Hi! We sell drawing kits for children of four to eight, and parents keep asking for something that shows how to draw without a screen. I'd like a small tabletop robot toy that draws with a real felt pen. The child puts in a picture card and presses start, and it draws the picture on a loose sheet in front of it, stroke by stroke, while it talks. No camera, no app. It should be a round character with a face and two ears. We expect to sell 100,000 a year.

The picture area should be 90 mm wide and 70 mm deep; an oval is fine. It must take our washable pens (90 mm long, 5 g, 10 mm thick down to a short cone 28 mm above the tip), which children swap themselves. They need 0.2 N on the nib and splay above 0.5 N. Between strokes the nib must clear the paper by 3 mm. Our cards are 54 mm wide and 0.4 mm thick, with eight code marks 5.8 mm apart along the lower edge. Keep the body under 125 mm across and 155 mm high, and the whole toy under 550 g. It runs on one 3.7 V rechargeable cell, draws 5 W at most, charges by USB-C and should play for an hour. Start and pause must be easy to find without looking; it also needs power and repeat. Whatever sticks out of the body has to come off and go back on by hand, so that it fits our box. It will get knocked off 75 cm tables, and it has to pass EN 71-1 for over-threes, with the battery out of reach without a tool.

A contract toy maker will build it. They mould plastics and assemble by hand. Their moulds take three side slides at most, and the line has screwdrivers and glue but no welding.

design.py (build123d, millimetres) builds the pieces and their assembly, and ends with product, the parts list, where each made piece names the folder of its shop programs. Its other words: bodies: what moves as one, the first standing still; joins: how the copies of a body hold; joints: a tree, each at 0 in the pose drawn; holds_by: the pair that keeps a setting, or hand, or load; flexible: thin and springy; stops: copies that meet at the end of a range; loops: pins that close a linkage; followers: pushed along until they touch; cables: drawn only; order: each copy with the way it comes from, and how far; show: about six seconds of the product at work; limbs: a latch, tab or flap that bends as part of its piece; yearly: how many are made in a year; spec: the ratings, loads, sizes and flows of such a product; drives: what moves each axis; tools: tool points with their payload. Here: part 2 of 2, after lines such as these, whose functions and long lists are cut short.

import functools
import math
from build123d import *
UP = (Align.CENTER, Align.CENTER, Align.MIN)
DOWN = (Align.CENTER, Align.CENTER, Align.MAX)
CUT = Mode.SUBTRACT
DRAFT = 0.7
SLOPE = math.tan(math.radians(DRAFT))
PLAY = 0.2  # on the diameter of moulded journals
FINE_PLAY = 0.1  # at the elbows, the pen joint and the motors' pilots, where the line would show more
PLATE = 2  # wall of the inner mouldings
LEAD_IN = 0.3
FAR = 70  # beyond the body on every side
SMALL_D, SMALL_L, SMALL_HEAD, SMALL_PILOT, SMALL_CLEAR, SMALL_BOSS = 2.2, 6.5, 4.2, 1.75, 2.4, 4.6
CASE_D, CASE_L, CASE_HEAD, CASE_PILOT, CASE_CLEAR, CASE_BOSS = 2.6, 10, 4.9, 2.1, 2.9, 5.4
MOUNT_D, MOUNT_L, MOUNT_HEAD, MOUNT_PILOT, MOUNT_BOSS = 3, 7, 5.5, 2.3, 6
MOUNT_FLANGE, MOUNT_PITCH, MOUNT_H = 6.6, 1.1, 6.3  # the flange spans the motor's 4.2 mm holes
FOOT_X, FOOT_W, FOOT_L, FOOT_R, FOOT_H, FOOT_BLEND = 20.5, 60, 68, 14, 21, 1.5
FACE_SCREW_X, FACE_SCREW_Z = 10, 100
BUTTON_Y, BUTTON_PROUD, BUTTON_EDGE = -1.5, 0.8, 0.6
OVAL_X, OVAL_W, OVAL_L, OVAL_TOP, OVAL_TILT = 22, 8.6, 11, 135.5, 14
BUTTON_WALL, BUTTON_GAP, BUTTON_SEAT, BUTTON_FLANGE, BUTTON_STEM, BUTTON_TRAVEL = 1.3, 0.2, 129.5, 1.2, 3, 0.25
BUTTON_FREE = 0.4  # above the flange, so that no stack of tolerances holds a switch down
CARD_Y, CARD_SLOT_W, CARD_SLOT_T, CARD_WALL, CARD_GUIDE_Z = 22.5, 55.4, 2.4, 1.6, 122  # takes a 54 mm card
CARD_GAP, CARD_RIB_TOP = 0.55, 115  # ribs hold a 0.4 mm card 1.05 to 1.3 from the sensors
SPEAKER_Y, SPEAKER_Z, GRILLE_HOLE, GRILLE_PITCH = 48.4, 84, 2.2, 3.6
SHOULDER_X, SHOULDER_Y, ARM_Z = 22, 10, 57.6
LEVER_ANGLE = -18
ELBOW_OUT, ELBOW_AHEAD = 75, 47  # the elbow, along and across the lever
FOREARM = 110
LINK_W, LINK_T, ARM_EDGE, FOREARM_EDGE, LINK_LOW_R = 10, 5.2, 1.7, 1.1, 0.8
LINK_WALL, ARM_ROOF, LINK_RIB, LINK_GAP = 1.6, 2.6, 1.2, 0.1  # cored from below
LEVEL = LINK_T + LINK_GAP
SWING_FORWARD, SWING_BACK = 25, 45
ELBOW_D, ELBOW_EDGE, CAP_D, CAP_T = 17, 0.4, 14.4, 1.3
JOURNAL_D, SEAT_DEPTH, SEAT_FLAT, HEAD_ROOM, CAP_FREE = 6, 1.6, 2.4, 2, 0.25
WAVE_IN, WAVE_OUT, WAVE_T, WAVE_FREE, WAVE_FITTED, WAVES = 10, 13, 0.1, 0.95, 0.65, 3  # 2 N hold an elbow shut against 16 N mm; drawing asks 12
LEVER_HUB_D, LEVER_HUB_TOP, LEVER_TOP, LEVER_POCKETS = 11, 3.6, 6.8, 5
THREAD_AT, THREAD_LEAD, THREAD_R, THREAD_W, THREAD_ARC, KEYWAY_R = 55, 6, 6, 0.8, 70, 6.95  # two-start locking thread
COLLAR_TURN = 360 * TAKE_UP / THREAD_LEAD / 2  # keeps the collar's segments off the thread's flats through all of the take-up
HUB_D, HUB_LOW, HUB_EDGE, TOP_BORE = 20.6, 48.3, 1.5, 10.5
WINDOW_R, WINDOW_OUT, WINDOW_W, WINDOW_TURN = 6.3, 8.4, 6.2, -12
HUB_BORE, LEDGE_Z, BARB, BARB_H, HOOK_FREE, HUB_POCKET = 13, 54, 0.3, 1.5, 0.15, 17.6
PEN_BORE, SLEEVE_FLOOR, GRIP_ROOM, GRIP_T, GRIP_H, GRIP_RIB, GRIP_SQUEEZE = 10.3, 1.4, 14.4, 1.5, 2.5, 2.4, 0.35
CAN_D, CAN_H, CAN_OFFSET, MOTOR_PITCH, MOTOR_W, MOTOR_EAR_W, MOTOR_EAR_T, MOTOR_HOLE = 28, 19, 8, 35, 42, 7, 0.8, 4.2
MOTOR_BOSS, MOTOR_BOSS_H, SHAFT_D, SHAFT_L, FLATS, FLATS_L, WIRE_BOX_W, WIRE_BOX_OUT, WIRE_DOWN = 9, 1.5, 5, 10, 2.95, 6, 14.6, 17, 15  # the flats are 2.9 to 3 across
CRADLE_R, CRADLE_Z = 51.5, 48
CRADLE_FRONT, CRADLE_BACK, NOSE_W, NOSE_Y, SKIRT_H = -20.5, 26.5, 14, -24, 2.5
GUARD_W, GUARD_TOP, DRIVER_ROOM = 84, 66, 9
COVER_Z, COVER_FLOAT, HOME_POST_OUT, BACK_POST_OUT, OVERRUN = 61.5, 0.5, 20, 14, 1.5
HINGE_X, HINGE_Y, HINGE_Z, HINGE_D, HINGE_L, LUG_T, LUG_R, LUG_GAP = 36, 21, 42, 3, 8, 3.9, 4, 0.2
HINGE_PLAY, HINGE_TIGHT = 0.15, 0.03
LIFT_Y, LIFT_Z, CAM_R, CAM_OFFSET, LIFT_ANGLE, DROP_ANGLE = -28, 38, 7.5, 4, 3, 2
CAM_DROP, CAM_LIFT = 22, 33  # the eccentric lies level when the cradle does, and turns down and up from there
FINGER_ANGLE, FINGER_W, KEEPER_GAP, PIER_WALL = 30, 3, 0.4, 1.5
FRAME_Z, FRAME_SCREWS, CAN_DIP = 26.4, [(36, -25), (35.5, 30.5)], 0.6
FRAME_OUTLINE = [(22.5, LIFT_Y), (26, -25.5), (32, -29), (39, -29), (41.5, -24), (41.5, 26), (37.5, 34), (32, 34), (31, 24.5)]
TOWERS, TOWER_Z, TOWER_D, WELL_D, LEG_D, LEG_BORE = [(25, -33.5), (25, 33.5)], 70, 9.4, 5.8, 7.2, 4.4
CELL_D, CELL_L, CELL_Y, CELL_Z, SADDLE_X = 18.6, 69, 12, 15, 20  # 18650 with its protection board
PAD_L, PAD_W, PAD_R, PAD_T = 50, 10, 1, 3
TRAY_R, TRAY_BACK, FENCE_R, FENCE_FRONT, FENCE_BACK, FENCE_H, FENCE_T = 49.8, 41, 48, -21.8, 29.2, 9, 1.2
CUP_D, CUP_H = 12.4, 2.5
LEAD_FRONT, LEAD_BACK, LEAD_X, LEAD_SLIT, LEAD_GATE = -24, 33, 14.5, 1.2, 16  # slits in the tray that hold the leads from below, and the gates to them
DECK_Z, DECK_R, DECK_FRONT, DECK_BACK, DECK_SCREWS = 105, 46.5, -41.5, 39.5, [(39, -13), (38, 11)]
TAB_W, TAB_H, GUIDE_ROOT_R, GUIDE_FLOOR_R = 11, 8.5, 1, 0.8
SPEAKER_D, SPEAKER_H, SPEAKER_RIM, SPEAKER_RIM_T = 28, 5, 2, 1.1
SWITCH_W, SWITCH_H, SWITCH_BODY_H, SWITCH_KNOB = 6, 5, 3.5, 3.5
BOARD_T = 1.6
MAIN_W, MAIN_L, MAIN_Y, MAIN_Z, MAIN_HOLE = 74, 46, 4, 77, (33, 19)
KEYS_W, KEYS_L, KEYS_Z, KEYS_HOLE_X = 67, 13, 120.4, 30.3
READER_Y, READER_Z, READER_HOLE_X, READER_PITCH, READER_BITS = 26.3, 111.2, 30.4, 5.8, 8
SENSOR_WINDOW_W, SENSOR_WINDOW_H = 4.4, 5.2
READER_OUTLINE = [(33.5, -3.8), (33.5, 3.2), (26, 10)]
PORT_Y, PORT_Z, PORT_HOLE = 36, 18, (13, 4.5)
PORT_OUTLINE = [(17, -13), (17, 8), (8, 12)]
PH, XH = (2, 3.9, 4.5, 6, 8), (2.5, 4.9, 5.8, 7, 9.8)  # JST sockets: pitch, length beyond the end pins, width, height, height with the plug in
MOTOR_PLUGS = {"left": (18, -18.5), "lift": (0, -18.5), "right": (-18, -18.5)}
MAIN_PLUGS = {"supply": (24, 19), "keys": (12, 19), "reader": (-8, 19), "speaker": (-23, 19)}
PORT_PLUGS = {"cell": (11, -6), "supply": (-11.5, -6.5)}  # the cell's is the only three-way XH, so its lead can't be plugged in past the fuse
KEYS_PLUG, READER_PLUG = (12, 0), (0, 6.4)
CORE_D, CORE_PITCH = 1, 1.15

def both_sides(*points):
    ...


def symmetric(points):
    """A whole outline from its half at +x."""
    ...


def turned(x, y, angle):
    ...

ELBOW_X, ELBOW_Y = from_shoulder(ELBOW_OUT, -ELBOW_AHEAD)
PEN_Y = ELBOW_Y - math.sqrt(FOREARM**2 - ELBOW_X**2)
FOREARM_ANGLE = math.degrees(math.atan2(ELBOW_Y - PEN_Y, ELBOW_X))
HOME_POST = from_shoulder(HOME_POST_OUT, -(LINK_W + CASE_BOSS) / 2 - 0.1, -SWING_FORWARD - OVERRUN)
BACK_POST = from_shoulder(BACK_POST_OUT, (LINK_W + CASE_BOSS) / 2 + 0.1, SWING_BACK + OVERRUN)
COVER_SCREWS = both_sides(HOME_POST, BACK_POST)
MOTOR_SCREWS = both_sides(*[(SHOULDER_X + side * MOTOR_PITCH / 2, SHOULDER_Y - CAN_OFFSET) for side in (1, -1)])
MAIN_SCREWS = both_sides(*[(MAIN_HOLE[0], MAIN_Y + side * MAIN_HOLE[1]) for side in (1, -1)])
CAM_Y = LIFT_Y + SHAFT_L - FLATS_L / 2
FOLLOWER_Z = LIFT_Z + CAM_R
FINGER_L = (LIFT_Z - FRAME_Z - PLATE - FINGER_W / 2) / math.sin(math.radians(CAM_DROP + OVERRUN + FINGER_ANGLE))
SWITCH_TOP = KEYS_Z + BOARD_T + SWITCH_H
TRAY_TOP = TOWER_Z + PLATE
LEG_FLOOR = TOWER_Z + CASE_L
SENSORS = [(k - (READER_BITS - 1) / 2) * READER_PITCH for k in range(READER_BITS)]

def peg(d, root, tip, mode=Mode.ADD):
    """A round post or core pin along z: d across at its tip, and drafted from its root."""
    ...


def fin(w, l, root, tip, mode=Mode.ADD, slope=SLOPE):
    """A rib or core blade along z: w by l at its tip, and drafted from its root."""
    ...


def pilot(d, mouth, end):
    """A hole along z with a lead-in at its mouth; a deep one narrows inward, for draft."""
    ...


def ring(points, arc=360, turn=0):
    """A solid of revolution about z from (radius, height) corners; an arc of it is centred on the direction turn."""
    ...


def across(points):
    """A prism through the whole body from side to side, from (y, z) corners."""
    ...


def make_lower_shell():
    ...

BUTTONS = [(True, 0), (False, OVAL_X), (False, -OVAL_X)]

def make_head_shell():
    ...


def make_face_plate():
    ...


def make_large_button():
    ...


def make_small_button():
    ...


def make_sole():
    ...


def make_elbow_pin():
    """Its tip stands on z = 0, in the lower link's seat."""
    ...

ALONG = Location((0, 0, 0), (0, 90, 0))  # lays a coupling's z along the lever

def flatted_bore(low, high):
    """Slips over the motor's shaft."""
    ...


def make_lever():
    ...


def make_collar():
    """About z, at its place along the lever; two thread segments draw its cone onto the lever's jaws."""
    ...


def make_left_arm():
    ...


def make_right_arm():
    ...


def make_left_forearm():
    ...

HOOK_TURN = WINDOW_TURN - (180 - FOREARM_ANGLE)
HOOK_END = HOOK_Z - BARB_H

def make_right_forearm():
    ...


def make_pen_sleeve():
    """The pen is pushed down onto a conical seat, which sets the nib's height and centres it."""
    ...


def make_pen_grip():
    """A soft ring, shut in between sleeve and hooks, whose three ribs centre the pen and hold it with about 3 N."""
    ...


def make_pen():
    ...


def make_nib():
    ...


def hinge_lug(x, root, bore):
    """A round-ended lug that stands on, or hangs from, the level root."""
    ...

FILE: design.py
def make_cradle():
    top = CRADLE_Z + PLATE
    with BuildPart() as cradle:
        add(ring([(0, CRADLE_Z), (CRADLE_R - 1.6, CRADLE_Z), (CRADLE_R - 1.5, CRADLE_Z - SKIRT_H), (CRADLE_R - 0.1, CRADLE_Z - SKIRT_H), (CRADLE_R, CRADLE_Z), (CRADLE_R - 0.1, top + 0.4),
                  (CRADLE_R - 1.2, top + 0.4), (CRADLE_R - 1.4, top), (0, top)]))
        with BuildSketch(Plane.XY.offset(CRADLE_Z)):
            Polygon(*symmetric([(NOSE_W / 2, NOSE_Y), (NOSE_W / 2 + 3, CRADLE_FRONT), (FAR, CRADLE_FRONT), (FAR, CRADLE_BACK)]), align=None)
        extrude(amount=2 * SKIRT_H, both=True, mode=Mode.INTERSECT)
        with Locations(*both_sides((*FRAME_SCREWS[1], top))):  # room for the driver of the inner frame's rear screws
            Cylinder(DRIVER_ROOM / 2, 4 * PLATE, mode=CUT)
        with Locations((0, CRADLE_FRONT + 1)):  # shuts fingers in the arm slots off from the motors' leads
            fin(GUARD_W, 1.4, top, GUARD_TOP)
        with Locations(*MOTOR_SCREWS):
            peg(MOUNT_BOSS, top, CRADLE_Z + MOUNT_H)
            pilot(MOUNT_PILOT, CRADLE_Z, CRADLE_Z + MOUNT_H + 0.2)
        with Locations(*both_sides((SHOULDER_X, SHOULDER_Y))):  # pilots for the motors' bosses
            pilot(MOTOR_BOSS + FINE_PLAY, CRADLE_Z, top)
        with Locations((0, (NOSE_Y + HOME_POST[1]) / 2 + 0.5)):  # ribs that carry the nose
            fin(1.4, HOME_POST[1] - NOSE_Y - 1, top, top + 4)
        with Locations((0, HOME_POST[1])):
            fin(2 * HOME_POST[0], 1.4, top, top + 4)
        with Locations(*COVER_SCREWS):  # posts of the cover; the levers home against the front pair, and the rear pair ends their swing
            peg(CASE_BOSS, top, COVER_Z)
            pilot(CASE_PILOT, COVER_Z, top)
        with Locations((0, CAM_Y)):  # cam follower
            fin(NOSE_W - 2, PLATE, CRADLE_Z, FOLLOWER_Z)
        fillet(cradle.edges().filter_by(Axis.X).filter_by_position(Axis.Z, FOLLOWER_Z - 0.1, FOLLOWER_Z + 0.1).filter_by_position(Axis.X, -1, 1), 0.7)
        with Locations((0, LIFT_Y + SHAFT_L + KEEPER_GAP + 0.8)):  # keeps the cam on its shaft
            fin(NOSE_W - 4, 1.4, CRADLE_Z, FOLLOWER_Z - 3)
        add([hinge_lug(side * (HINGE_X - (LUG_T + LUG_GAP) / 2), CRADLE_Z + 1, HINGE_D + HINGE_PLAY) for side in (1, -1)])
    return cradle.part


def make_cradle_cover():
    """Upper journals of both levers. It centres itself on them before its screws are tightened, so it never bends the motors' shafts."""
    margin, waist = CASE_BOSS / 2 + 1.3, JOURNAL_D + PLATE
    side, front, back = max(HOME_POST[0], BACK_POST[0]) + margin, HOME_POST[1] - margin, BACK_POST[1] + margin
    with BuildPart() as cover:
        with BuildSketch() as outline:
            Polygon(*symmetric([(SHOULDER_X - waist, SHOULDER_Y - waist), (side - 2 * margin, front), (side, front), (side, back), (side - 2 * margin, back), (SHOULDER_X - waist, SHOULDER_Y + waist)]), align=None)
            fillet(outline.vertices(), margin - 0.5)
        extrude(amount=PLATE)
        with Locations((0, SHOULDER_Y, 0)):
            fin(2 * SHOULDER_X - JOURNAL_D - 1, 1.4, PLATE, 2 * PLATE)
        with Locations(*both_sides((SHOULDER_X, SHOULDER_Y))):
            peg(JOURNAL_D + 2 * LINK_WALL, PLATE, ARM_Z + LEVER_TOP - COVER_Z)
            pilot(JOURNAL_D + PLAY, 0, 2 * PLATE)
        with Locations(*COVER_SCREWS):
            Cylinder((CASE_D + COVER_FLOAT) / 2, PLATE, align=UP, mode=CUT)
    return cover.part


def make_lift_cam():
    """An eccentric on the lift motor's flats, with a finger that homes against the inner frame's floor."""
    with BuildPart() as pocket:
        with Locations((CAM_OFFSET, 0)):
            peg(2 * (CAM_R - LINK_WALL - 0.1), FLATS_L, LINK_WALL)
        peg(SHAFT_D + 2 * LINK_WALL, 0, FLATS_L, CUT)
        fin(SHAFT_D - 1, 2 * CAM_R, 0, FLATS_L, CUT)
    with BuildPart() as cam:
        with Locations((CAM_OFFSET, 0, 0)):
            Cone(CAM_R + FLATS_L * SLOPE / 2, CAM_R - FLATS_L * SLOPE / 2, FLATS_L, align=UP)
        chamfer(cam.edges().group_by(Axis.Z)[-1], 0.4)
        with BuildSketch():
            with PolarLocations(0.75 * FINGER_L, 1, -FINGER_ANGLE):
                SlotCenterToCenter(FINGER_L / 2, FINGER_W)
        extrude(amount=FLATS_L / 2)
        add(flatted_bore(0, FLATS_L), rotation=(0, 0, 90), mode=CUT)
        chamfer(cam.faces().sort_by(Axis.Z)[0].inner_wires()[0].edges(), LEAD_IN)
        add(pocket.part, mode=CUT)
    return cam.part


LIFT_SCREWS = both_sides((MOTOR_PITCH / 2, LIFT_Z + CAN_OFFSET))
LIFT_WALL_TOP = LIFT_Z + CAN_OFFSET + MOUNT_BOSS / 2 + 1


def pier(x, z):
    """Stands on the inner frame's floor behind its wall, with a gusset, and takes a screw of the lift motor in its round top."""
    r, floor, back = MOUNT_BOSS / 2, FRAME_Z + PLATE, LIFT_Y + MOUNT_H
    grow = (z - floor) * SLOPE
    with BuildPart(mode=Mode.PRIVATE) as gusset:
        with Locations((x, LIFT_Y + 7)):
            fin(1.2, 12, floor, floor + 13)
        add(across([(back - 1, floor), (LIFT_Y + 12, floor), (LIFT_Y + 12, floor + 1), (back - 1, floor + 9)]), mode=Mode.INTERSECT)
    with BuildPart(mode=Mode.PRIVATE) as solid:
        with BuildSketch(Plane.XZ.offset(-LIFT_Y - 1)):
            with BuildLine():
                Polyline((x - r, z), (x - r - grow, floor), (x + r + grow, floor), (x + r, z))
                ThreePointArc((x + r, z), (x, z + r), (x - r, z))
            make_face()
        extrude(amount=-MOUNT_H)
        add(across([(LIFT_Y, floor), (back + grow, floor), (back - MOUNT_BOSS * SLOPE, z + MOUNT_BOSS), (LIFT_Y, z + MOUNT_BOSS)]), mode=Mode.INTERSECT)
        add(gusset.part)
    return solid.part


def pier_pockets():
    """Core both piers out from the front."""
    low, high = FRAME_Z + PLATE, LIFT_Z + CAN_OFFSET - MOUNT_BOSS / 2 - 0.5
    with BuildPart(mode=Mode.PRIVATE) as solid:
        with BuildSketch(Plane.XZ.offset(-LIFT_Y)):
            with Locations(*[(x, (low + high) / 2) for x, _ in LIFT_SCREWS]):
                SlotOverall(high - low, MOUNT_BOSS - 2 * PIER_WALL, rotation=90)
        extrude(amount=PIER_WALL - MOUNT_H, taper=2 * DRAFT)
    return solid.part


def make_inner_frame():
    """Holds down the cell, and carries the cradle's hinge and the lift motor."""
    top, half = FRAME_Z + PLATE, FRAME_OUTLINE[0][0]
    with BuildPart() as frame:
        with BuildSketch(Plane.XY.offset(FRAME_Z)) as outline:
            Polygon(*symmetric(FRAME_OUTLINE), align=None)
            fillet(outline.vertices().filter_by(lambda v: abs(v.X) > half + 1), 2)
            with Locations(*both_sides(*FRAME_SCREWS)):
                Circle(CASE_CLEAR / 2, mode=CUT)
            with Locations(*both_sides((SHOULDER_X, -4))):  # the motors dip in here as the cradle drops
                RectangleRounded(CAN_D + 2, 20, 4, mode=CUT)
        extrude(amount=PLATE)
        with Locations(*both_sides((SHOULDER_X, SHOULDER_Y - CAN_OFFSET, top))):
            Cylinder(CAN_D / 2 + 0.5, CAN_DIP, align=DOWN, mode=CUT)
        with BuildSketch(Plane.XZ.offset(-LIFT_Y)) as wall:
            Polygon(*symmetric([(half, top), (half - 0.5, LIFT_WALL_TOP)]), align=None)
            fillet(wall.vertices().group_by(Axis.Y)[-1], 3)
        face = extrude(amount=-2 * PLATE, mode=Mode.PRIVATE)
        add(face & across([(LIFT_Y - 1, top), (LIFT_Y + PLATE + 0.2, top), (LIFT_Y + PLATE - 0.1, LIFT_WALL_TOP + 1), (LIFT_Y - 1, LIFT_WALL_TOP + 1)]))
        add([pier(*at) for at in LIFT_SCREWS])
        add(pier_pockets(), mode=CUT)
        with Locations(Plane.XZ):
            with Locations(*LIFT_SCREWS):
                pilot(MOUNT_PILOT, -LIFT_Y, -LIFT_Y - MOUNT_H - 0.2)
            with Locations((0, LIFT_Z)):
                pilot(MOTOR_BOSS + FINE_PLAY, -LIFT_Y, -LIFT_Y - 2 * PLATE)
        add([hinge_lug(side * (HINGE_X + (LUG_T + LUG_GAP) / 2), top - 1, HINGE_D - HINGE_TIGHT) for side in (1, -1)])
    return frame.part


def make_board_tray():
    """Roofs the drive and carries the main board face up. Its fence keeps the head's leads off levers and cups, and its front rim backs the face's chin."""
    with BuildPart() as tray:
        add(ring([(0, TOWER_Z), (TRAY_R, TOWER_Z), (TRAY_R - 0.02, TRAY_TOP - 0.8), (TRAY_R - 0.6, TRAY_TOP), (0, TRAY_TOP)]))
        with BuildSketch(Plane.XY.offset(TOWER_Z)):
            with Locations((0, TRAY_BACK)):
                Rectangle(2 * FAR, FAR, align=(Align.CENTER, Align.MIN))
            for y, turn in ((LEAD_FRONT, 180), (LEAD_BACK, 0)):
                with Locations(Location((0, y), turn)):
                    Rectangle(LEAD_GATE, FAR, align=(Align.CENTER, Align.MIN))
                    SlotOverall(2 * LEAD_X + 5 * CORE_PITCH + 1, LEAD_SLIT)
        extrude(amount=PLATE, mode=CUT)
        with BuildSketch(Plane.XY.offset(TRAY_TOP)) as pen:
            Circle(FENCE_R)
            with Locations((0, (FENCE_FRONT + FENCE_BACK) / 2)):
                Rectangle(2 * FAR, FENCE_BACK - FENCE_FRONT, mode=Mode.INTERSECT)
            fillet(pen.vertices().filter_by(lambda v: abs(v.Y) > 1), 4)
        extrude(amount=FENCE_H, taper=DRAFT)
        extrude(offset(pen.sketch, -FENCE_T - 2 * FENCE_H * SLOPE, mode=Mode.PRIVATE), amount=FENCE_H, taper=-DRAFT, mode=CUT)
        with Locations(*both_sides(*TOWERS)):  # cups below for the towers, and funnels above for the head frame's legs
            add(ring([(TOWER_D / 2 + 0.1, TOWER_Z), (TOWER_D / 2 + 0.35, TOWER_Z - CUP_H), (CUP_D / 2 - 0.05, TOWER_Z - CUP_H), (CUP_D / 2, TOWER_Z)]))
            add(ring([(LEG_D / 2 + 0.1, TRAY_TOP), (LEG_D / 2 + 2, TRAY_TOP), (LEG_D / 2 + 1.9, TRAY_TOP + CUP_H), (LEG_D / 2 + 0.9, TRAY_TOP + CUP_H), (LEG_D / 2 + 0.15, TRAY_TOP + 1)]))
            Cylinder(CASE_CLEAR / 2, TRAY_TOP, align=UP, mode=CUT)
        with Locations(*MAIN_SCREWS):
            peg(SMALL_BOSS, TRAY_TOP, MAIN_Z)
            pilot(SMALL_PILOT, MAIN_Z, MAIN_Z - SMALL_L + 1)
        with Locations((0, MAIN_Y)):  # rests under the board, against the push on its plugs
            with GridLocations(0, MAIN_L - 20, 1, 2):
                fin(20, 1.2, TRAY_TOP, MAIN_Z)
    return tray.part


READER_WINDOWS = [*[(x, SENSOR_WINDOW_W, READER_Z - SENSOR_WINDOW_H / 2, READER_Z + SENSOR_WINDOW_H / 2) for x in SENSORS],  # place, width, sill and lintel, for each sensor and for the socket's pins
                  (0, READER_BITS * PH[0] + 2, READER_Z + READER_PLUG[1] - 1, READER_Z + READER_PLUG[1] + 2)]


def card_ribs():
    """Ramps on the guide's front wall, between the sensors, that lay the card against the rear wall; it stands on their feet, above the floor's round corners."""
    top, root, crest, rear = DECK_Z + PLATE, CARD_Y - CARD_SLOT_T / 2 - 0.5, CARD_Y + CARD_SLOT_T / 2 - CARD_GAP, CARD_Y + CARD_SLOT_T / 2 + 0.5
    seat = top + GUIDE_FLOOR_R + 0.1
    with BuildPart(mode=Mode.PRIVATE) as ribs:
        with Locations((0, CARD_Y)):
            with GridLocations(2 * READER_PITCH, 0, READER_BITS // 2 + 1, 1):
                fin(1.1, 2 * CARD_SLOT_T, top - 0.5, CARD_GUIDE_Z)
        add(across([(root, top - 0.5), (rear, top - 0.5), (rear, seat), (crest, seat), (crest - (CARD_RIB_TOP - seat) * SLOPE, CARD_RIB_TOP), (root, CARD_GUIDE_Z - 0.5)]), mode=Mode.INTERSECT)
    return ribs.part


def tab_gussets():
    with BuildPart(mode=Mode.PRIVATE) as gussets:
        with Locations(*both_sides((FACE_SCREW_X, DECK_FRONT))):
            with GridLocations(TAB_W - 3, 0, 2, 1):
                fin(1.2, 3 * TAB_H, DECK_Z, DECK_Z - TAB_H)
        add(across([(DECK_FRONT + 1, DECK_Z), (DECK_FRONT + 1, DECK_Z - TAB_H + 2), (DECK_FRONT + TAB_H + 1, DECK_Z)]), mode=Mode.INTERSECT)
    return gussets.part

def make_head_frame():
    """A deck whose front rim backs the face, with the card guide above it and four legs that stand in the board tray."""
    top, boss_top = DECK_Z + PLATE, READER_Z + SMALL_BOSS / 2 + 0.4
    with BuildPart() as frame:
        with BuildSketch(Plane.XY.offset(DECK_Z)):
            Circle(DECK_R)
            with Locations((0, (DECK_FRONT + DECK_BACK) / 2)):
                Rectangle(2 * FAR, DECK_BACK - DECK_FRONT, mode=Mode.INTERSECT)
            with Locations(*both_sides(*DECK_SCREWS)):
                Circle(CASE_CLEAR / 2, mode=CUT)
            with Locations((KEYS_PLUG[0], BUTTON_Y)):  # way of the button lead
                RectangleRounded(13, 8, 2, mode=CUT)
            with Locations(*both_sides((15, -19))):
                RectangleRounded(22, 14, 4, mode=CUT)
        extrude(amount=PLATE)
        with Locations(*both_sides(*TOWERS)):
            peg(LEG_D, DECK_Z, TRAY_TOP)
            peg(LEG_BORE, top, LEG_FLOOR, CUT)
            pilot(CASE_PILOT, TRAY_TOP, LEG_FLOOR)
        with Locations((0, BUTTON_Y)):  # backs the button board under the large button
            peg(SMALL_BOSS + 0.6, top, KEYS_Z)
            peg(SMALL_BOSS - 2, DECK_Z, KEYS_Z - 1.4, CUT)
        with Locations((0, CARD_Y)):
            fin(CARD_SLOT_W + 2 * CARD_WALL + 0.4, CARD_SLOT_T + 2 * CARD_WALL, top, CARD_GUIDE_Z)
        fillet(frame.edges().filter_by(lambda e: abs((e @ 0.5).Z - top) < 0.01 and abs((e @ 0.5).Y - CARD_Y) < CARD_SLOT_T + CARD_WALL and abs((e @ 0.5).X) < READER_HOLE_X), GUIDE_ROOT_R)
        with Locations(*both_sides((READER_HOLE_X, READER_Y - 3.3))):
            fin(SMALL_BOSS - 0.3, 6.5, top, boss_top)
        with Locations((0, CARD_Y)):
            fin(CARD_SLOT_W, CARD_SLOT_T, CARD_GUIDE_Z, top, CUT)
            with Locations(Location((0, 0, CARD_GUIDE_Z), (-90, 0, 0))):  # the card's funnel
                Wedge(CARD_SLOT_W + 1.4, 1.5, CARD_SLOT_T + 1.4, 0.7, 0.7, CARD_SLOT_W + 0.7, CARD_SLOT_T + 0.7, align=(Align.CENTER, Align.MIN, Align.CENTER), mode=CUT)
        fillet(frame.faces().filter_by(Axis.Z).sort_by_distance((0, CARD_Y, top))[0].edges(), GUIDE_FLOOR_R)
        for x, width, sill, lintel in READER_WINDOWS:
            with Locations((x, CARD_Y, sill)):
                Box(width, 2 * CARD_SLOT_T, lintel - sill, align=(Align.CENTER, Align.MIN, Align.MIN), mode=CUT)
        add(card_ribs())
        with BuildSketch(Plane.XZ.offset(-DECK_FRONT)) as tabs:  # tabs for the face
            with Locations(*both_sides((FACE_SCREW_X, DECK_Z))):
                Trapezoid(TAB_W, TAB_H, 87, rotation=180, align=(Align.CENTER, Align.MIN))
            fillet(tabs.vertices().group_by(Axis.Y)[0], 2.5)
        tab = extrude(amount=-2 * PLATE, mode=Mode.PRIVATE)
        add(tab & across([(DECK_FRONT - 1, DECK_Z), (DECK_FRONT + PLATE + 0.05, DECK_Z), (DECK_FRONT + PLATE - 0.05, DECK_Z - 10), (DECK_FRONT - 1, DECK_Z - 10)]))
        add(tab_gussets())
        with Locations(Plane.XZ):
            with Locations(*both_sides((FACE_SCREW_X, FACE_SCREW_Z))):
                pilot(SMALL_CLEAR, -DECK_FRONT, -DECK_FRONT - 2 * PLATE)
            with Locations(*both_sides((READER_HOLE_X, READER_Z))):
                pilot(SMALL_PILOT, -READER_Y, SMALL_L - 1 - READER_Y)
    return frame.part


def make_cell_pad():
    with BuildPart() as pad:
        with BuildSketch():
            RectangleRounded(PAD_L, PAD_W, PAD_R)
        extrude(amount=PAD_T)
    return pad.part


# Bare circuit boards

def board(outline, holes):
    with BuildPart(mode=Mode.PRIVATE) as blank:
        with BuildSketch():
            Polygon(*outline, align=None)
            with Locations(*holes):
                Circle(SMALL_CLEAR / 2, mode=CUT)
        extrude(amount=BOARD_T)
    return blank.part


def clipped(w, l, corner):
    return symmetric([(w / 2 - corner, -l / 2), (w / 2, corner - l / 2), (w / 2, l / 2 - corner), (w / 2 - corner, l / 2)])


MAIN_BOARD = clipped(MAIN_W, MAIN_L, 1.5), both_sides(MAIN_HOLE, (MAIN_HOLE[0], -MAIN_HOLE[1]))
KEYS_BOARD = clipped(KEYS_W, KEYS_L, 2), both_sides((KEYS_HOLE_X, 0))
READER_BOARD = symmetric(READER_OUTLINE), both_sides((READER_HOLE_X, 0))
PORT_BOARD = symmetric(PORT_OUTLINE), both_sides(PORT_HOLE)


def make_main_board():
    return board(*MAIN_BOARD)


def make_button_board():
    return board(*KEYS_BOARD)


def make_reader_board():
    return board(*READER_BOARD)


def make_port_board():
    return board(*PORT_BOARD)


# Bought parts

def make_stepper():
    """The ears' face lies on z = 0, and the shaft's axis is z."""
    with BuildPart() as motor:
        with Locations((0, -CAN_OFFSET)):
            Cylinder(CAN_D / 2, CAN_H, align=DOWN)
        fillet(motor.edges().group_by(Axis.Z)[0], 0.8)
        with BuildSketch():
            with Locations((0, -CAN_OFFSET)):
                SlotOverall(MOTOR_W, MOTOR_EAR_W)
                with GridLocations(MOTOR_PITCH, 0, 2, 1):
                    Circle(MOTOR_HOLE / 2, mode=CUT)
        extrude(amount=-MOTOR_EAR_T)
        Cylinder(MOTOR_BOSS / 2, MOTOR_BOSS_H, align=UP)
        Cylinder(SHAFT_D / 2 + 0.05, 12, mode=CUT)
    return motor.part


def make_stepper_wire_cover():
    with BuildPart() as cover:
        with Locations((0, -CAN_OFFSET - WIRE_BOX_OUT, 1 - CAN_H)):
            Box(WIRE_BOX_W, WIRE_BOX_OUT, CAN_H - 2.5, align=(Align.CENTER, Align.MIN, Align.MIN))
        fillet(cover.edges().filter_by(Axis.Z), 1)
        with Locations((0, -CAN_OFFSET)):
            Cylinder(CAN_D / 2, CAN_H, align=DOWN, mode=CUT)
    return cover.part


def make_stepper_shaft():
    with BuildPart() as shaft:
        with Locations((0, 0, SHAFT_L)):
            Cylinder(SHAFT_D / 2, SHAFT_L + 5.5, align=DOWN)
            with GridLocations(0, FLATS + SHAFT_D, 1, 2):
                Box(SHAFT_D, SHAFT_D, FLATS_L, align=DOWN, mode=CUT)
    return shaft.part


def make_hinge_pin():
    """Its plain half is the journal; the grooved half grips in the frame by ridges that stand 0.1 proud."""
    with BuildPart() as pin:
        Cylinder(HINGE_D / 2, HINGE_L, align=UP)
        chamfer(pin.edges().filter_by(GeomType.CIRCLE), LEAD_IN)
        with BuildSketch(Plane.XY.offset(HINGE_L / 2)):
            with PolarLocations(HINGE_D / 2, 3):
                RegularPolygon(0.35, 3, rotation=180)
        extrude(amount=HINGE_L / 2, mode=CUT)
    return pin.part


def make_wave_washer():
    turns, rise = [k / (8 * WAVES) for k in range(8 * WAVES)], (WAVE_FREE - WAVE_T) / 2
    rims = [Edge.make_spline([Vector(*turned(d / 2, 0, 360 * t), rise * math.cos(2 * math.pi * WAVES * t) - WAVE_T / 2) for t in turns], periodic=True) for d in (WAVE_IN, WAVE_OUT)]
    with BuildPart() as washer:
        extrude(Face.make_surface_from_curves(*rims), amount=WAVE_T, dir=(0, 0, 1))
    return washer.part


def make_cell():
    with BuildPart() as cell:
        Cylinder(CELL_D / 2, CELL_L)
        fillet(cell.edges().filter_by(GeomType.CIRCLE), 0.6)
    return cell.part


def make_speaker_basket():
    """The rim's front lies on z = 0; the solder tags are at -y."""
    r, cone, floor, tray, gasket = SPEAKER_D / 2, SPEAKER_D / 2 - SPEAKER_RIM - 0.8, 11, 2.6, 0.6
    with BuildPart() as basket:
        add(ring([(0, -tray), (floor, -tray), (cone, -gasket), (r - SPEAKER_RIM, -gasket), (r - SPEAKER_RIM, 0), (r, 0), (r, -SPEAKER_RIM_T), (cone + 0.5, -SPEAKER_RIM_T), (floor + 0.4, -tray - 0.5),
                  (r / 2, -tray - 0.5), (r / 2, -SPEAKER_H), (0, -SPEAKER_H)]))
        with PolarLocations(r / 2 + 2, 6):
            Cylinder(1.1, 2 * SPEAKER_H, mode=CUT)
        with Locations((0, -r / 2 - 2, -tray - 0.5)):
            Box(5, 3.6, 0.6, align=DOWN)
    return basket.part


def make_speaker_cone():
    rim = SPEAKER_D / 2 - SPEAKER_RIM - 0.02
    film = [(rim, -0.6), (rim - 0.8, -0.6), (rim - 1.8, -0.4), (rim - 2.8, -0.6), (5, -2), (2.5, -1.1), (0, -0.8)]
    return ring(film + [(r, z + 0.25) for r, z in reversed(film)])


def make_switch():
    with BuildPart() as switch:
        Box(SWITCH_W, SWITCH_W, SWITCH_BODY_H, align=UP)
        with Locations((0, 0, SWITCH_BODY_H)):
            Cylinder(SWITCH_KNOB / 2 + 0.1, 0.8 + BUTTON_TRAVEL, align=DOWN, mode=CUT)
        with GridLocations(SWITCH_W + 1.4, 4.5, 2, 2):
            Box(1.6, 0.7, 0.3, align=UP)
    return switch.part


def make_switch_knob():
    with BuildPart() as knob:
        with Locations((0, 0, SWITCH_H)):
            Cylinder(SWITCH_KNOB / 2, SWITCH_H - SWITCH_BODY_H + 0.8, align=DOWN)
        chamfer(knob.edges().group_by(Axis.Z)[-1], 0.15)
    return knob.part


def make_connector(ways, series):
    pitch, ends, width, height, mated = series
    length = (ways - 1) * pitch + ends
    with BuildPart() as connector:
        Box(length, width, height, align=UP)
        with Locations((0, 0, height)):
            Box(length - 1.2, width - 1.4, mated - height - 0.8, align=UP)
            with Locations((0, 0.7 - width / 2, 0)):
                Box(length - ends + 0.8, 1, 0.8, align=UP)  # the key
        with Locations((0, 0, mated)):
            Box(length - 0.2, width - 0.6, 0.8, align=DOWN)
    return connector.part


def make_screw(d, length, head, flange=0):
    """Pan head on z = 0, shank toward -z."""
    with BuildPart() as screw:
        Cylinder(head / 2, 0.83 * d, align=UP)
        fillet(screw.edges().group_by(Axis.Z)[-1], 0.35 * d)
        with Locations((0, 0, 0.83 * d)):
            with PolarLocations(0, 2, angular_range=180):
                Box(0.55 * head, 0.2 * d, 0.5 * d, align=DOWN, mode=CUT)
        if flange:
            Cylinder(flange / 2, 0.6, align=UP)
        add(ring([(0, 0), (0, -length), (0.1 * d, -length), (d / 2, 0.8 * d - length), (d / 2, 0)]))
    return screw.part


# Where things stand

OVER, TO_FRONT, TO_BACK = Rotation(0, 180, 0), Rotation(90, 0, 0), Rotation(-90, 0, 0)  # where a piece's z points
LEFT = Location((SHOULDER_X, SHOULDER_Y, ARM_Z), (0, 0, LEVER_ANGLE))
RIGHT = Location((-SHOULDER_X, SHOULDER_Y, ARM_Z), (0, 0, 180 - LEVER_ANGLE))
LEFT_FOREARM = Location((0, PEN_Y, ARM_Z - LEVEL), (0, 0, FOREARM_ANGLE))
RIGHT_FOREARM = Location((0, PEN_Y, ARM_Z + LEVEL), (0, 0, 180 - FOREARM_ANGLE))
ELBOW_SEATS = [LEFT_FOREARM * Pos(FOREARM, 0), RIGHT * Pos(ELBOW_OUT, ELBOW_AHEAD)]
LIFT = Pos(0, LIFT_Y, LIFT_Z) * TO_BACK
MOTORS = [Pos(SHOULDER_X, SHOULDER_Y, CRADLE_Z), Pos(-SHOULDER_X, SHOULDER_Y, CRADLE_Z), LIFT]
SHAFTS = [LEFT * Pos(0, 0, CRADLE_Z - ARM_Z), RIGHT * Pos(0, 0, CRADLE_Z - ARM_Z), LIFT * Rot(0, 0, 90)]
MAIN = Pos(0, MAIN_Y, MAIN_Z)
KEYS = Pos(0, BUTTON_Y, KEYS_Z)
READER = Pos(0, READER_Y + BOARD_T, READER_Z) * TO_FRONT
PORT = Pos(0, PORT_Y, PORT_Z)
SPEAKER = Pos(0, SPEAKER_Y, SPEAKER_Z) * TO_BACK
SWITCHES = [KEYS * Pos(x, 0, BOARD_T) * Rot(0, 0, 90) for _, x in BUTTONS]
SOCKETS = {**{name: MAIN * Pos(*at, BOARD_T) for name, at in (MOTOR_PLUGS | MAIN_PLUGS).items()},
           **{"port " + name: PORT * Pos(*at, BOARD_T) for name, at in PORT_PLUGS.items()},
           "button board": KEYS * Pos(*KEYS_PLUG) * OVER, "reader board": READER * Pos(*READER_PLUG) * OVER}

if __name__ == "__main__":
    lever, collar, elbow_pin, small_button, sole = make_lever(), make_collar(), make_elbow_pin(), make_small_button(), make_sole()
    stepper, wire_cover, shaft, hinge_pin = make_stepper(), make_stepper_wire_cover(), make_stepper_shaft(), make_hinge_pin()
    switch, knob, wave_washer = make_switch(), make_switch_knob(), make_wave_washer()
    motor_plug, power_plug, button_plug, reader_plug = make_connector(5, XH), make_connector(3, PH), make_connector(4, PH), make_connector(8, PH)
    small_screw, case_screw, motor_screw = make_screw(SMALL_D, SMALL_L, SMALL_HEAD), make_screw(CASE_D, CASE_L, CASE_HEAD), make_screw(MOUNT_D, MOUNT_L, MOUNT_HEAD, MOUNT_FLANGE)
    assembly = Compound(children=[
        make_lower_shell(),  # Lower shell-1
        make_head_shell(),  # Head shell-1
        make_face_plate(),  # Face-1
        *[Pos(*at) * sole for at in both_sides((FOOT_X, 0))],  # Sole
        Pos(0, BUTTON_Y) * make_large_button(),  # Large button-1
        Pos(OVAL_X, BUTTON_Y) * small_button,  # Small button-1
        Location((-OVAL_X, BUTTON_Y, 0), (0, 0, 180)) * small_button,  # Small button-2
        make_inner_frame(),  # Inner frame-1
        make_board_tray(),  # Board tray-1
        make_head_frame(),  # Head frame-1
        make_cradle(),  # Cradle-1
        Pos(0, 0, COVER_Z) * make_cradle_cover(),  # Cradle cover-1
        *[Pos(side * (HINGE_X - HINGE_L / 2), HINGE_Y, HINGE_Z) * Rot(0, side * 90, 0) * hinge_pin for side in (1, -1)],  # Hinge pin
        *[place * stepper for place in MOTORS],  # Stepper
        *[place * wire_cover for place in MOTORS],  # Stepper wire cover
        *[place * shaft for place in SHAFTS],  # Stepper shaft
        SHAFTS[2] * Location((0, 0, SHAFT_L - FLATS_L), (0, 0, 90)) * make_lift_cam(),  # Lift cam-1
        *[place * lever for place in (LEFT, RIGHT)],  # Lever
        *[place * ALONG * Rot(0, 0, COLLAR_TURN) * collar for place in (LEFT, RIGHT)],  # Collar
        LEFT * make_left_arm(),  # Left arm-1
        RIGHT * make_right_arm(),  # Right arm-1
        LEFT_FOREARM * make_left_forearm(),  # Left forearm-1
        RIGHT_FOREARM * make_right_forearm(),  # Right forearm-1
        *[place * Pos(0, 0, LINK_T / 2 - SEAT_DEPTH) * elbow_pin for place in ELBOW_SEATS],  # Elbow pin
        *[place * Pos(0, 0, LEVEL + LINK_T / 2 - CAP_T - WAVE_FITTED / 2) * wave_washer for place in ELBOW_SEATS],  # Wave washer
        Pos(0, PEN_Y) * make_pen_sleeve(),  # Pen sleeve-1
        Pos(0, PEN_Y, HUB_LOW + SLEEVE_FLOOR) * make_pen_grip(),  # Pen grip-1
        Pos(0, PEN_Y) * make_pen(),  # Felt pen-1
        Pos(0, PEN_Y) * make_nib(),  # Nib-1
        Pos(0, CELL_Y, CELL_Z) * ALONG * make_cell(),  # Cell-1
        Pos(0, CELL_Y, FRAME_Z - PAD_T) * make_cell_pad(),  # Cell pad-1
        MAIN * make_main_board(),  # Main board-1
        KEYS * make_button_board(),  # Button board-1
        READER * make_reader_board(),  # Reader board-1
        PORT * make_port_board(),  # Port board-1
        SPEAKER * make_speaker_basket(),  # Speaker-1
        SPEAKER * make_speaker_cone(),  # Speaker cone-1
        *[place * switch for place in SWITCHES],  # Switch
        *[place * knob for place in SWITCHES],  # Switch knob
        *[SOCKETS[name] * motor_plug for name in MOTOR_PLUGS],  # Motor connector
        *[SOCKETS[name] * power_plug for name in ("supply", "port supply")],  # Power connector
        SOCKETS["port cell"] * make_connector(3, XH),  # Cell connector-1
        *[SOCKETS[name] * button_plug for name in ("keys", "button board")],  # Button connector
        *[SOCKETS[name] * reader_plug for name in ("reader", "reader board")],  # Reader connector
        SOCKETS["speaker"] * make_connector(2, PH),  # Speaker connector-1
        *[Pos(*at, CRADLE_Z - MOTOR_EAR_T) * OVER * motor_screw for at in MOTOR_SCREWS],  # Motor screw
        *[Pos(x, LIFT_Y - MOTOR_EAR_T, z) * TO_FRONT * motor_screw for x, z in LIFT_SCREWS],  # Motor screw
        *[Pos(*at, COVER_Z + PLATE) * case_screw for at in COVER_SCREWS],  # Case screw
        *[Pos(*at, FRAME_Z + PLATE) * case_screw for at in both_sides(*FRAME_SCREWS)],  # Case screw
        *[Pos(*at, DECK_Z) * OVER * case_screw for at in both_sides(*DECK_SCREWS)],  # Case screw
        *[Pos(*at, TOWER_Z - PLATE) * OVER * case_screw for at in both_sides(*TOWERS)],  # Case screw
        *[PORT * Pos(*at, BOARD_T) * small_screw for at in PORT_BOARD[1]],  # Small screw
        *[KEYS * Pos(*at) * OVER * small_screw for at in KEYS_BOARD[1]],  # Small screw
        *[READER * Pos(*at) * OVER * small_screw for at in READER_BOARD[1]],  # Small screw
        *[Pos(x, DECK_FRONT + PLATE, z) * TO_BACK * small_screw for x, z in both_sides((FACE_SCREW_X, FACE_SCREW_Z))],  # Small screw
        *[MAIN * Pos(*at, BOARD_T) * small_screw for at in MAIN_BOARD[1]],  # Small screw
        *[place * Pos(0, 0, HEAD_ROOM - LINK_T / 2) * OVER * small_screw for place in ELBOW_SEATS],  # Small screw
    ])


def copies(name, first, last):
    return [f"{name}-{k}" for k in range(first, last + 1)]


def moulded(name, finish="white plastic", material="ABS", **more):
    return {name: {"folder": name.lower().replace(" ", "_"), "material": material, "finish": finish, **more}}


def stepper_unit(k):
    return [f"Stepper-{k}", f"Stepper wire cover-{k}", f"Stepper shaft-{k}"]


def put(names, way=None, travel=20, **more):
    return {"put": names, **({"from": list(way), "travel": travel} if way else {}), **more}


def pen_to(x, y):
    upper, drawn = math.hypot(ELBOW_OUT, ELBOW_AHEAD), math.atan2(ELBOW_Y - SHOULDER_Y, ELBOW_X - SHOULDER_X)
    angles = {}
    for joint, side in (("left shoulder", 1), ("right shoulder", -1)):
        dx, dy = side * x - SHOULDER_X, y - SHOULDER_Y
        reach = math.hypot(dx, dy)
        angles[joint] = round(math.degrees(math.atan2(dy, dx) + math.acos((upper**2 + reach**2 - FOREARM**2) / (2 * upper * reach)) - drawn), 1)
    return angles


def paced(*moves):
    steps, at = [], {}
    for move in moves:
        turn = max(abs(angle - at.get(joint, 0)) for joint, angle in move.items())
        speed = STEPPER_SPEED if "lift cam" in move or at.get("lift cam") else DRAW_SPEED
        steps.append({"move": move, "seconds": math.ceil(10 * turn / speed) / 10, "steady": True})
        at |= move
    return steps


def mouth(socket):
    """Where a lead leaves its plug: the place, the way out, and the step from pin to pin."""
    pitch, *_, mated = XH if socket in (*MOTOR_PLUGS, "port cell") else PH
    place = SOCKETS[socket] * Pos(0, 0, mated)
    return place.position, place.z_axis.direction, place.x_axis.direction * pitch / CORE_PITCH


def lead(colours, socket, *way, starts_on="body"):
    """The cores of a lead, side by side, into a plug. A point of its way: the place, the heading, and how the cores lie, if not as at the plug."""
    end, out, pins = mouth(socket)
    points = [(*point, pins.normalized())[:3] for point in (*way, (end, -out, pins))]
    return [{"d": CORE_D, "finish": colour + " plastic",
             "through": [["body" if n else starts_on, list(Vector(at) + Vector(beside) * CORE_PITCH * (k - (len(colours) - 1) / 2)), list(heading)] for n, (at, heading, beside) in enumerate(points)]}
            for k, colour in enumerate(colours)]


def service_loop(x):
    """Slack between deck and main board, inside the tray's fence, so that the head lies tipped back like a lid while its leads are plugged in from above."""
    return [([x, SLACK_FRONT, SLACK_HIGH], FRONT), ([x, SLACK_FRONT - (SLACK_HIGH - SLACK_LOW) / 2, (SLACK_LOW + SLACK_HIGH) / 2], BELOW), ([x, SLACK_FRONT, SLACK_LOW], BACK), ([x, SLACK_BACK, SLACK_LOW], BACK)]


def hook(name, turn):
    """One of the right forearm's snap hooks, which bends inward about its root as it enters the left one's bore."""
    corners = [turned(r, side * WINDOW_W / 2, turn) for r in (TOP_BORE / 2 - 1, HUB_BORE / 2 + BARB) for side in (1, -1)]
    box = [[*map(pick, zip(*corners)), z] for pick, z in ((min, HOOK_END - 0.1), (max, -LINK_T / 2 - 0.1))]
    root = RIGHT_FOREARM * Rot(0, 0, turn) * Pos(WINDOW_R - 0.5, 0, -LINK_T / 2)
    return {"name": name, "of": "Right forearm-1", "box": box, "at": list(root.position), "axis": list(root.y_axis.direction), "range": [0, 3]}


ABOVE, BELOW, FRONT, BACK = [0, 0, 1], [0, 0, -1], [0, -1, 0], [0, 1, 0]
OUTWARD = [list(place.x_axis.direction) for place in (LEFT, RIGHT)]
WIRE_Y, WIRE_Z = SHOULDER_Y - CAN_OFFSET - WIRE_BOX_OUT, CRADLE_Z - WIRE_DOWN
SLACK_LOW, SLACK_HIGH, SLACK_FRONT, SLACK_BACK = 92, 100, -20, 17.5
SUPPLY_X, READER_X, SPEAKER_X, ARCH_Z = PORT_PLUGS["supply"][0], MAIN_PLUGS["reader"][0], MAIN_PLUGS["speaker"][0], 94
MOTOR_CORES, POWER_CORES = ["blue", "pink", "yellow", "orange", "red"], ["red", "white", "black"]
STEPPER = "small geared stepper 5 V, 1:64, can 28 mm, shaft 5 mm"
SWITCH = "tactile switch 6 x 6 x 5, surface mount, 3.5 N"
LOUDSPEAKER = "small loudspeaker 28 x 5, 8 ohm, 0.5 W"
FELT_PEN = "washable felt pen 10 x 90"
STEPPER_PEAK, STEPPER_TORQUE, STEPPER_SPEED = 0.034, 0.02, 50  # N m at a crawl, N m at speed, and degrees a second: 570 half steps, under the 600 at which it starts unloaded
DRAW_SPEED = 20  # degrees a second with the pen down, so that the steppers keep step against the nib's drag
BUTTON_COPIES = {"draw button": "Large button-1", "repeat button": "Small button-1", "power button": "Small button-2"}

product = {
    "name": "Five-bar pen-drawing robot toy",
    "yearly": 100000,
    "pieces": {
        **moulded("Lower shell"), **moulded("Head shell"), **moulded("Face"),
        **moulded("Large button", "black plastic"), **moulded("Small button", "black plastic"),
        **moulded("Inner frame", "black plastic"), **moulded("Board tray", "black plastic"), **moulded("Head frame", "black plastic"),
        **moulded("Cradle", "black plastic"), **moulded("Cradle cover", "black plastic"),
        **moulded("Lift cam", material="acetal (POM)"),
        **moulded("Lever"), **moulded("Collar", "black plastic"),
        **moulded("Left arm"), **moulded("Right arm"), **moulded("Left forearm"), **moulded("Right forearm"),
        **moulded("Elbow pin", material="acetal (POM)"), **moulded("Pen sleeve"),
        **moulded("Pen grip", "black rubber", "silicone"),
        "Sole": {"folder": "sole", "material": "rubber", "finish": "grey rubber"},
        "Cell pad": {"folder": "cell_pad", "material": "foam", "finish": "black foam"},
        **{name + " board": {"folder": name.lower() + "_board", "material": "FR4", "finish": "green"} for name in ("Main", "Button", "Reader", "Port")},
        "Stepper": {"bought": STEPPER, "material": "zinc steel", "finish": "zinc steel", "grams": 38},
        "Stepper wire cover": {"bought": STEPPER, "material": "ABS", "finish": "blue plastic", "grams": 1},
        "Stepper shaft": {"bought": STEPPER, "material": "steel", "finish": "steel", "grams": 2},
        "Cell": {"bought": "18650 lithium-ion cell 3.7 V 1800 mAh with protection board, thermistor and lead", "material": "steel", "finish": "blue plastic", "grams": 43},
        "Speaker": {"bought": LOUDSPEAKER, "material": "zinc steel", "finish": "zinc steel", "grams": 5.3},
        "Speaker cone": {"bought": LOUDSPEAKER, "material": "polyester film", "finish": "black", "grams": 0.16, "flexible": True},
        "Switch": {"bought": SWITCH, "material": "PA6", "finish": "black plastic", "grams": 0.25},
        "Switch knob": {"bought": SWITCH, "material": "POM", "finish": "grey plastic", "grams": 0.03},
        **{name + " connector": {"bought": f"JST {series} socket and plug, {ways}-way, 2 A", "material": "PA6", "finish": "white plastic", "grams": 0.12 * ways}
           for name, series, ways in (("Motor", "XH", 5), ("Cell", "XH", 3), ("Power", "PH", 3), ("Button", "PH", 4), ("Reader", "PH", 8), ("Speaker", "PH", 2))},
        "Felt pen": {"bought": FELT_PEN, "material": "PP", "finish": "white plastic", "grams": 4.9},
        "Nib": {"bought": FELT_PEN, "material": "polyester fibre", "finish": "black", "grams": 0.1},
        "Hinge pin": {"bought": f"grooved pin {HINGE_D} x {HINGE_L}, half-length grooves, steel, ISO 8745", "material": "mild steel", "finish": "zinc steel", "grams": 0.43},
        "Wave washer": {"bought": f"wave spring washer {WAVE_IN} x {WAVE_OUT} x {WAVE_T}, three waves, {WAVE_FREE} free, 2 N at {WAVE_FITTED}", "material": "spring steel", "finish": "steel", "grams": 0.04, "flexible": True},
        "Motor screw": {"bought": f"flanged pan-head screw for plastics {MOUNT_D} x {MOUNT_L}, cross recess", "material": "mild steel", "finish": "zinc steel", "grams": 0.75,
                        "threads": [{"male": True, "d": MOUNT_D, "pitch": -MOUNT_PITCH, "from": [0, 0, 0], "to": [0, 0, -MOUNT_L]}]},
        "Case screw": {"bought": f"TAPPING {CASE_D}x{CASE_L}"},
        "Small screw": {"bought": f"TAPPING {SMALL_D}x{SMALL_L}"},
    },
    "bodies": {
        "body": ["Lower shell-1"],
        "cradle": ["Cradle-1", "Cradle cover-1", *copies("Stepper", 1, 2), *copies("Stepper wire cover", 1, 2), *copies("Motor screw", 1, 4), *copies("Case screw", 1, 4)],
        "cam": ["Lift cam-1", "Stepper shaft-3"],
        "left arm": ["Lever-1", "Stepper shaft-1", "Collar-1", "Left arm-1"],
        "right arm": ["Lever-2", "Stepper shaft-2", "Collar-2", "Right arm-1", "Elbow pin-2", "Wave washer-2", "Small screw-14"],
        "left forearm": ["Left forearm-1", "Elbow pin-1", "Wave washer-1", "Small screw-13", "Pen sleeve-1", "Pen grip-1", "Felt pen-1", "Nib-1"],
        "right forearm": ["Right forearm-1"],
        **{name: [cap, f"Switch knob-{k}"] for k, (name, cap) in enumerate(BUTTON_COPIES.items(), 1)},
    },
    "joins": [
        *[[sole, "Lower shell-1", "glue"] for sole in copies("Sole", 1, 2)],
        ["Cell pad-1", "Inner frame-1", "glue"], ["Speaker-1", "Head shell-1", "glue"],
        *[[pin, "Inner frame-1", "press"] for pin in copies("Hinge pin", 1, 2)],
        # The flats carry the torque, and keeper and cover hold cam and levers on; the crush ribs take up the play.
        ["Lift cam-1", "Stepper shaft-3", "press"], ["Lever-1", "Stepper shaft-1", "press"], ["Lever-2", "Stepper shaft-2", "press"],
        # The arms' plugs are a light press fit: they are pushed in by hand and keyed in the slits, and the screwed collar then locks the jaws on them.
        ["Left arm-1", "Lever-1", "press"], ["Right arm-1", "Lever-2", "press"],
        # The pen is pushed through the soft grip onto its seat by hand, and the grip keeps it there.
        ["Pen sleeve-1", "Left forearm-1", "glue"], ["Pen grip-1", "Pen sleeve-1", "press"], ["Pen grip-1", "Felt pen-1", "press"],
        *[[part, "Main board-1", "solder"] for part in (*copies("Motor connector", 1, 3), "Power connector-1", "Button connector-1", "Reader connector-1", "Speaker connector-1")],
        *[[part, "Button board-1", "solder"] for part in (*copies("Switch", 1, 3), "Button connector-2")],
        *[[part, "Port board-1", "solder"] for part in ("Power connector-2", "Cell connector-1")],
        ["Reader connector-2", "Reader board-1", "solder"],
    ],
    "joints": [
        # At 0 a seated pen touches the paper. To draw, the cam falls 2 degrees of the cradle's tilt; flex and play use 1.2 at most, so the cradle leaves the cam
        # and rests on the pen with its own weight, 0.3 to 0.36 N all over the sheet. Lifted, the sagging arms clear the paper by 3.6 mm or more.
        {"name": "lift cam", "type": "hinge", "on": "body", "moves": "cam", "at": [0, CAM_Y, LIFT_Z], "axis": BACK, "range": [-CAM_DROP, CAM_LIFT]},
        {"name": "pen lift", "type": "hinge", "on": "body", "moves": "cradle", "at": [0, HINGE_Y, HINGE_Z], "axis": [-1, 0, 0], "range": [-DROP_ANGLE, LIFT_ANGLE]},
        # Each shoulder has its whole range with the other at 0. They home forward together; the controller keeps both from going far back at once, and takes up the gears' backlash.
        {"name": "left shoulder", "type": "hinge", "on": "cradle", "moves": "left arm", "at": list(LEFT.position), "axis": ABOVE, "range": [-SWING_FORWARD, SWING_BACK]},
        {"name": "right shoulder", "type": "hinge", "on": "cradle", "moves": "right arm", "at": list(RIGHT.position), "axis": BELOW, "range": [-SWING_FORWARD, SWING_BACK]},
        {"name": "left elbow", "type": "hinge", "on": "left arm", "moves": "left forearm", "at": [ELBOW_X, ELBOW_Y, ARM_Z], "axis": ABOVE},
        {"name": "right elbow", "type": "hinge", "on": "right arm", "moves": "right forearm", "at": [-ELBOW_X, ELBOW_Y, ARM_Z], "axis": BELOW},
        *[{"name": name, "type": "slide", "on": "body", "moves": name, "at": [x, BUTTON_Y, SWITCH_TOP], "axis": BELOW, "range": [-BUTTON_FREE, BUTTON_TRAVEL], "holds_by": [f"Switch knob-{k}", f"Switch-{k}"]}
          for k, (name, (_, x)) in enumerate(zip(BUTTON_COPIES, BUTTONS), 1)],
    ],
    "loops": [{"between": ["left forearm", "right forearm"], "at": [0, PEN_Y, ARM_Z], "axis": ABOVE}],
    # The hooks bend only as the forearms are snapped together, before the pen goes in.
    "limbs": [hook("front hook", HOOK_TURN), hook("rear hook", HOOK_TURN + 180)],
    "followers": [{"joint": "pen lift", "between": ["Cradle-1", "Lift cam-1"], "toward": -1}],
    "stops": [stop for k, (name, cap) in enumerate(BUTTON_COPIES.items(), 1) for stop in (
        {"joint": name, "at": -BUTTON_FREE, "between": [cap, "Head shell-1"]}, {"joint": name, "at": BUTTON_TRAVEL, "between": [f"Switch knob-{k}", f"Switch-{k}"]})],
    "drives": [{"joint": joint, "by": [f"Stepper-{k}", f"Stepper shaft-{k}"], "rated": STEPPER_TORQUE, "peak": STEPPER_PEAK, "speed": STEPPER_SPEED, "brake": False}
               for k, joint in enumerate(("left shoulder", "right shoulder", "lift cam"), 1)],
    "tools": [{"on": "Pen sleeve-1", "at": [0, PEN_Y, 0], "payload_kg": 0.005}],

    # Rails: USB-C 5 V 0.6 A feeds the TP4056 charger on the port board; the protected cell gives 3.7 V, 1.3 A at most, by the supply lead.
    # On the main board an MT3608 makes 5 V 0.7 A for the motors, an AP2112K 3.3 V 0.1 A for controller, flash and reader, and an AP7361C 2.5 V 0.3 A for the speaker.
    # Each stepper (0.2 A) has four SS8050 drivers with flyback diodes, and a five-core lead; there are no brakes, encoders or fans.
    # The speaker hangs on a class-D bridge of four transistors by two cores, the eight card sensors on the controller by eight, the three buttons by four.
    # The buttons act through the controller: draw pauses the motors, and power shuts off their drivers and the 5 V converter. A 2 A fuse lies in the cell's plus, at its socket on the port board.
    "cables": [
        *[core for name, side in (("left", 1), ("right", -1)) for core in lead(
            MOTOR_CORES, name, ([side * SHOULDER_X, WIRE_Y, WIRE_Z], FRONT), ([side * 24.5, -23, 41], ABOVE), ([side * 24.5, LEAD_FRONT, 50], ABOVE),
            ([side * LEAD_X, LEAD_FRONT, TOWER_Z - 2], ABOVE), ([side * LEAD_X, LEAD_FRONT, TRAY_TOP + 2], ABOVE),
            ([side * MOTOR_PLUGS["left"][0], LEAD_FRONT, ARCH_Z - 5], ABOVE), ([side * MOTOR_PLUGS["left"][0], LEAD_FRONT + 4.8, ARCH_Z], BACK), starts_on="cradle")],
        *lead(MOTOR_CORES, "lift", ([0, LIFT_Y - WIRE_DOWN, LIFT_Z + CAN_OFFSET + WIRE_BOX_OUT], ABOVE), ([0, -38, TRAY_TOP + 4], [0, 0.5, 1]), ([0, -21, ARCH_Z], BACK)),
        *lead(POWER_CORES, "port cell", ([CELL_L / 2, CELL_Y, 21], [1, 0, 0], ABOVE), ([39, 17.5, 22], BACK, ABOVE), ([33, 23.5, 23], [-1, 0.2, 0], ABOVE),
              ([21, 27, 34], ABOVE, BACK), ([16, 28.7, 40.5], [-1, 0.3, 0], BACK), ([PORT_PLUGS["cell"][0], PORT_Y + PORT_PLUGS["cell"][1], 35.5], BELOW, [0.5, 0.9, 0])),
        *lead(POWER_CORES, "supply", mouth("port supply"), ([SUPPLY_X, 31.5, 42], ABOVE), ([0, LEAD_BACK, 54], [1, 0, 1], [1, 0, -1]), ([LEAD_X, LEAD_BACK, TOWER_Z - 2], ABOVE),
              ([LEAD_X, LEAD_BACK, TRAY_TOP + FENCE_H], ABOVE), ([19.5, 27, ARCH_Z - 1], [0.6, -1, 0])),
        *lead(["red", "grey", "grey", "black"], "keys", mouth("button board"), ([KEYS_PLUG[0], BUTTON_Y, DECK_Z], BELOW), ([KEYS_PLUG[0], BUTTON_Y - 5, SLACK_HIGH], FRONT), *service_loop(KEYS_PLUG[0])),
        *lead(["red", *6 * ["grey"], "black"], "reader", mouth("reader board"), ([0, 41, 112], BELOW), ([0, 41, DECK_Z], BELOW), ([-1, 36, SLACK_HIGH], FRONT), ([READER_X, 10, SLACK_HIGH], FRONT), *service_loop(READER_X)),
        *lead(["black", "red"], "speaker", ([0, SPEAKER_Y - 3.7, SPEAKER_Z + 9], FRONT), ([-14, 30, 95], [-1, -1, 0.2]), ([SPEAKER_X, 16, SLACK_HIGH], FRONT), ([SPEAKER_X, 0, SLACK_HIGH], FRONT),
              ([SPEAKER_X, -4, (SLACK_LOW + SLACK_HIGH) / 2], BELOW), ([SPEAKER_X, 0, SLACK_LOW], BACK), ([SPEAKER_X, SLACK_BACK, SLACK_LOW], BACK)),
    ],
    "order": [
        {"group": "cradle", "steps": [
            put(["Cradle-1"]), put(stepper_unit(1), BELOW), put(stepper_unit(2), BELOW), put(copies("Motor screw", 1, 4), BELOW, 30),
            put(copies("Lever", 1, 2), ABOVE), put(["Cradle cover-1"], ABOVE), put(copies("Case screw", 1, 4), ABOVE)]},
        {"group": "drive", "steps": [
            put(["Inner frame-1"]), put(["Cell pad-1"], BELOW), put(stepper_unit(3), FRONT), put(copies("Motor screw", 5, 6), FRONT, 30), put(["Lift cam-1"], BACK, 60),
            put(["@cradle"], ABOVE, 45), put(["Hinge pin-1"], [1, 0, 0]), put(["Hinge pin-2"], [-1, 0, 0])]},
        {"group": "port board", "steps": [put(["Port board-1"]), put(["Power connector-2", "Cell connector-1"], ABOVE)]},
        {"group": "button board", "steps": [
            put(["Button board-1"]), *[put([f"Switch-{k}", f"Switch knob-{k}"], ABOVE) for k in (1, 2, 3)], put(["Button connector-2"], BELOW)]},
        {"group": "reader board", "steps": [put(["Reader board-1"]), put(["Reader connector-2"], BACK)]},
        {"group": "main board", "steps": [
            put(["Main board-1"]), put([*copies("Motor connector", 1, 3), "Power connector-1", "Button connector-1", "Reader connector-1", "Speaker connector-1"], ABOVE)]},
        {"group": "tray", "steps": [put(["Board tray-1"]), put(["@main board"], ABOVE), put(copies("Small screw", 9, 12), ABOVE)]},
        {"group": "deck", "steps": [
            put(["Head frame-1"]), put(["@reader board"], BACK, 30), put(copies("Small screw", 5, 6), BACK), put(["Face-1"], FRONT, 40), put(copies("Small screw", 7, 8), BACK, 80)]},
        {"group": "head", "steps": [
            put(["Head shell-1"]), put(list(BUTTON_COPIES.values()), BELOW, 75), put(["@button board"], BELOW, 70), put(copies("Small screw", 3, 4), BELOW, 65),
            put(["Speaker-1", "Speaker cone-1"], BELOW, 35), put(["@deck"], BELOW, 70), put(copies("Case screw", 9, 12), BELOW, 70)]},
        {"group": "sleeve", "steps": [put(["Pen sleeve-1"]), put(["Pen grip-1"], ABOVE)]},
        put(["Lower shell-1"]), put(["@port board"], path=[[0, -1.5, 0], [0, 0, 60]]), put(copies("Small screw", 1, 2), ABOVE, 60), put(["Cell-1"], ABOVE, 70),
        put(["@drive"], ABOVE, 55), put(copies("Case screw", 5, 8), ABOVE, 55),
        put(["@tray"], ABOVE), put(["@head"], ABOVE, 35), put(copies("Case screw", 13, 16), BELOW, 85), put(copies("Sole", 1, 2), BELOW),
        # The collars are run on loosely, and tightened once the arms are in
        *[put([f"Collar-{k}"], way, 12, lead=THREAD_LEAD, at=list(place.position)) for k, way, place in zip((1, 2), OUTWARD, (LEFT, RIGHT))],
        put(["Left arm-1"], OUTWARD[0]), put(["Right arm-1"], OUTWARD[1]),
        put(["Left forearm-1"], BELOW), put(["Wave washer-1"], ABOVE), put(["Elbow pin-1"], ABOVE), put(["Small screw-13"], BELOW),
        put(["Right forearm-1"], ABOVE), put(["Wave washer-2"], ABOVE), put(["Elbow pin-2"], ABOVE), put(["Small screw-14"], BELOW),
        put(["@sleeve"], BELOW), put(["Felt pen-1", "Nib-1"], ABOVE, 70),
    ],
    "show": [
        {"move": {"draw button": BUTTON_TRAVEL}, "seconds": 0.2}, {"move": {"draw button": 0}, "seconds": 0.1},
        *paced({"lift cam": CAM_LIFT}, pen_to(-35, -100), {"lift cam": 0},
               pen_to(-35, -145), pen_to(0, -170), pen_to(35, -145), pen_to(35, -100), pen_to(0, -100), pen_to(-35, -100),
               {"lift cam": CAM_LIFT}, pen_to(0, PEN_Y), {"lift cam": 0}),
    ],
    "spec": {"size": [196, 200, 138], "grams": 466, "volts": 3.7, "watts": 5},
}
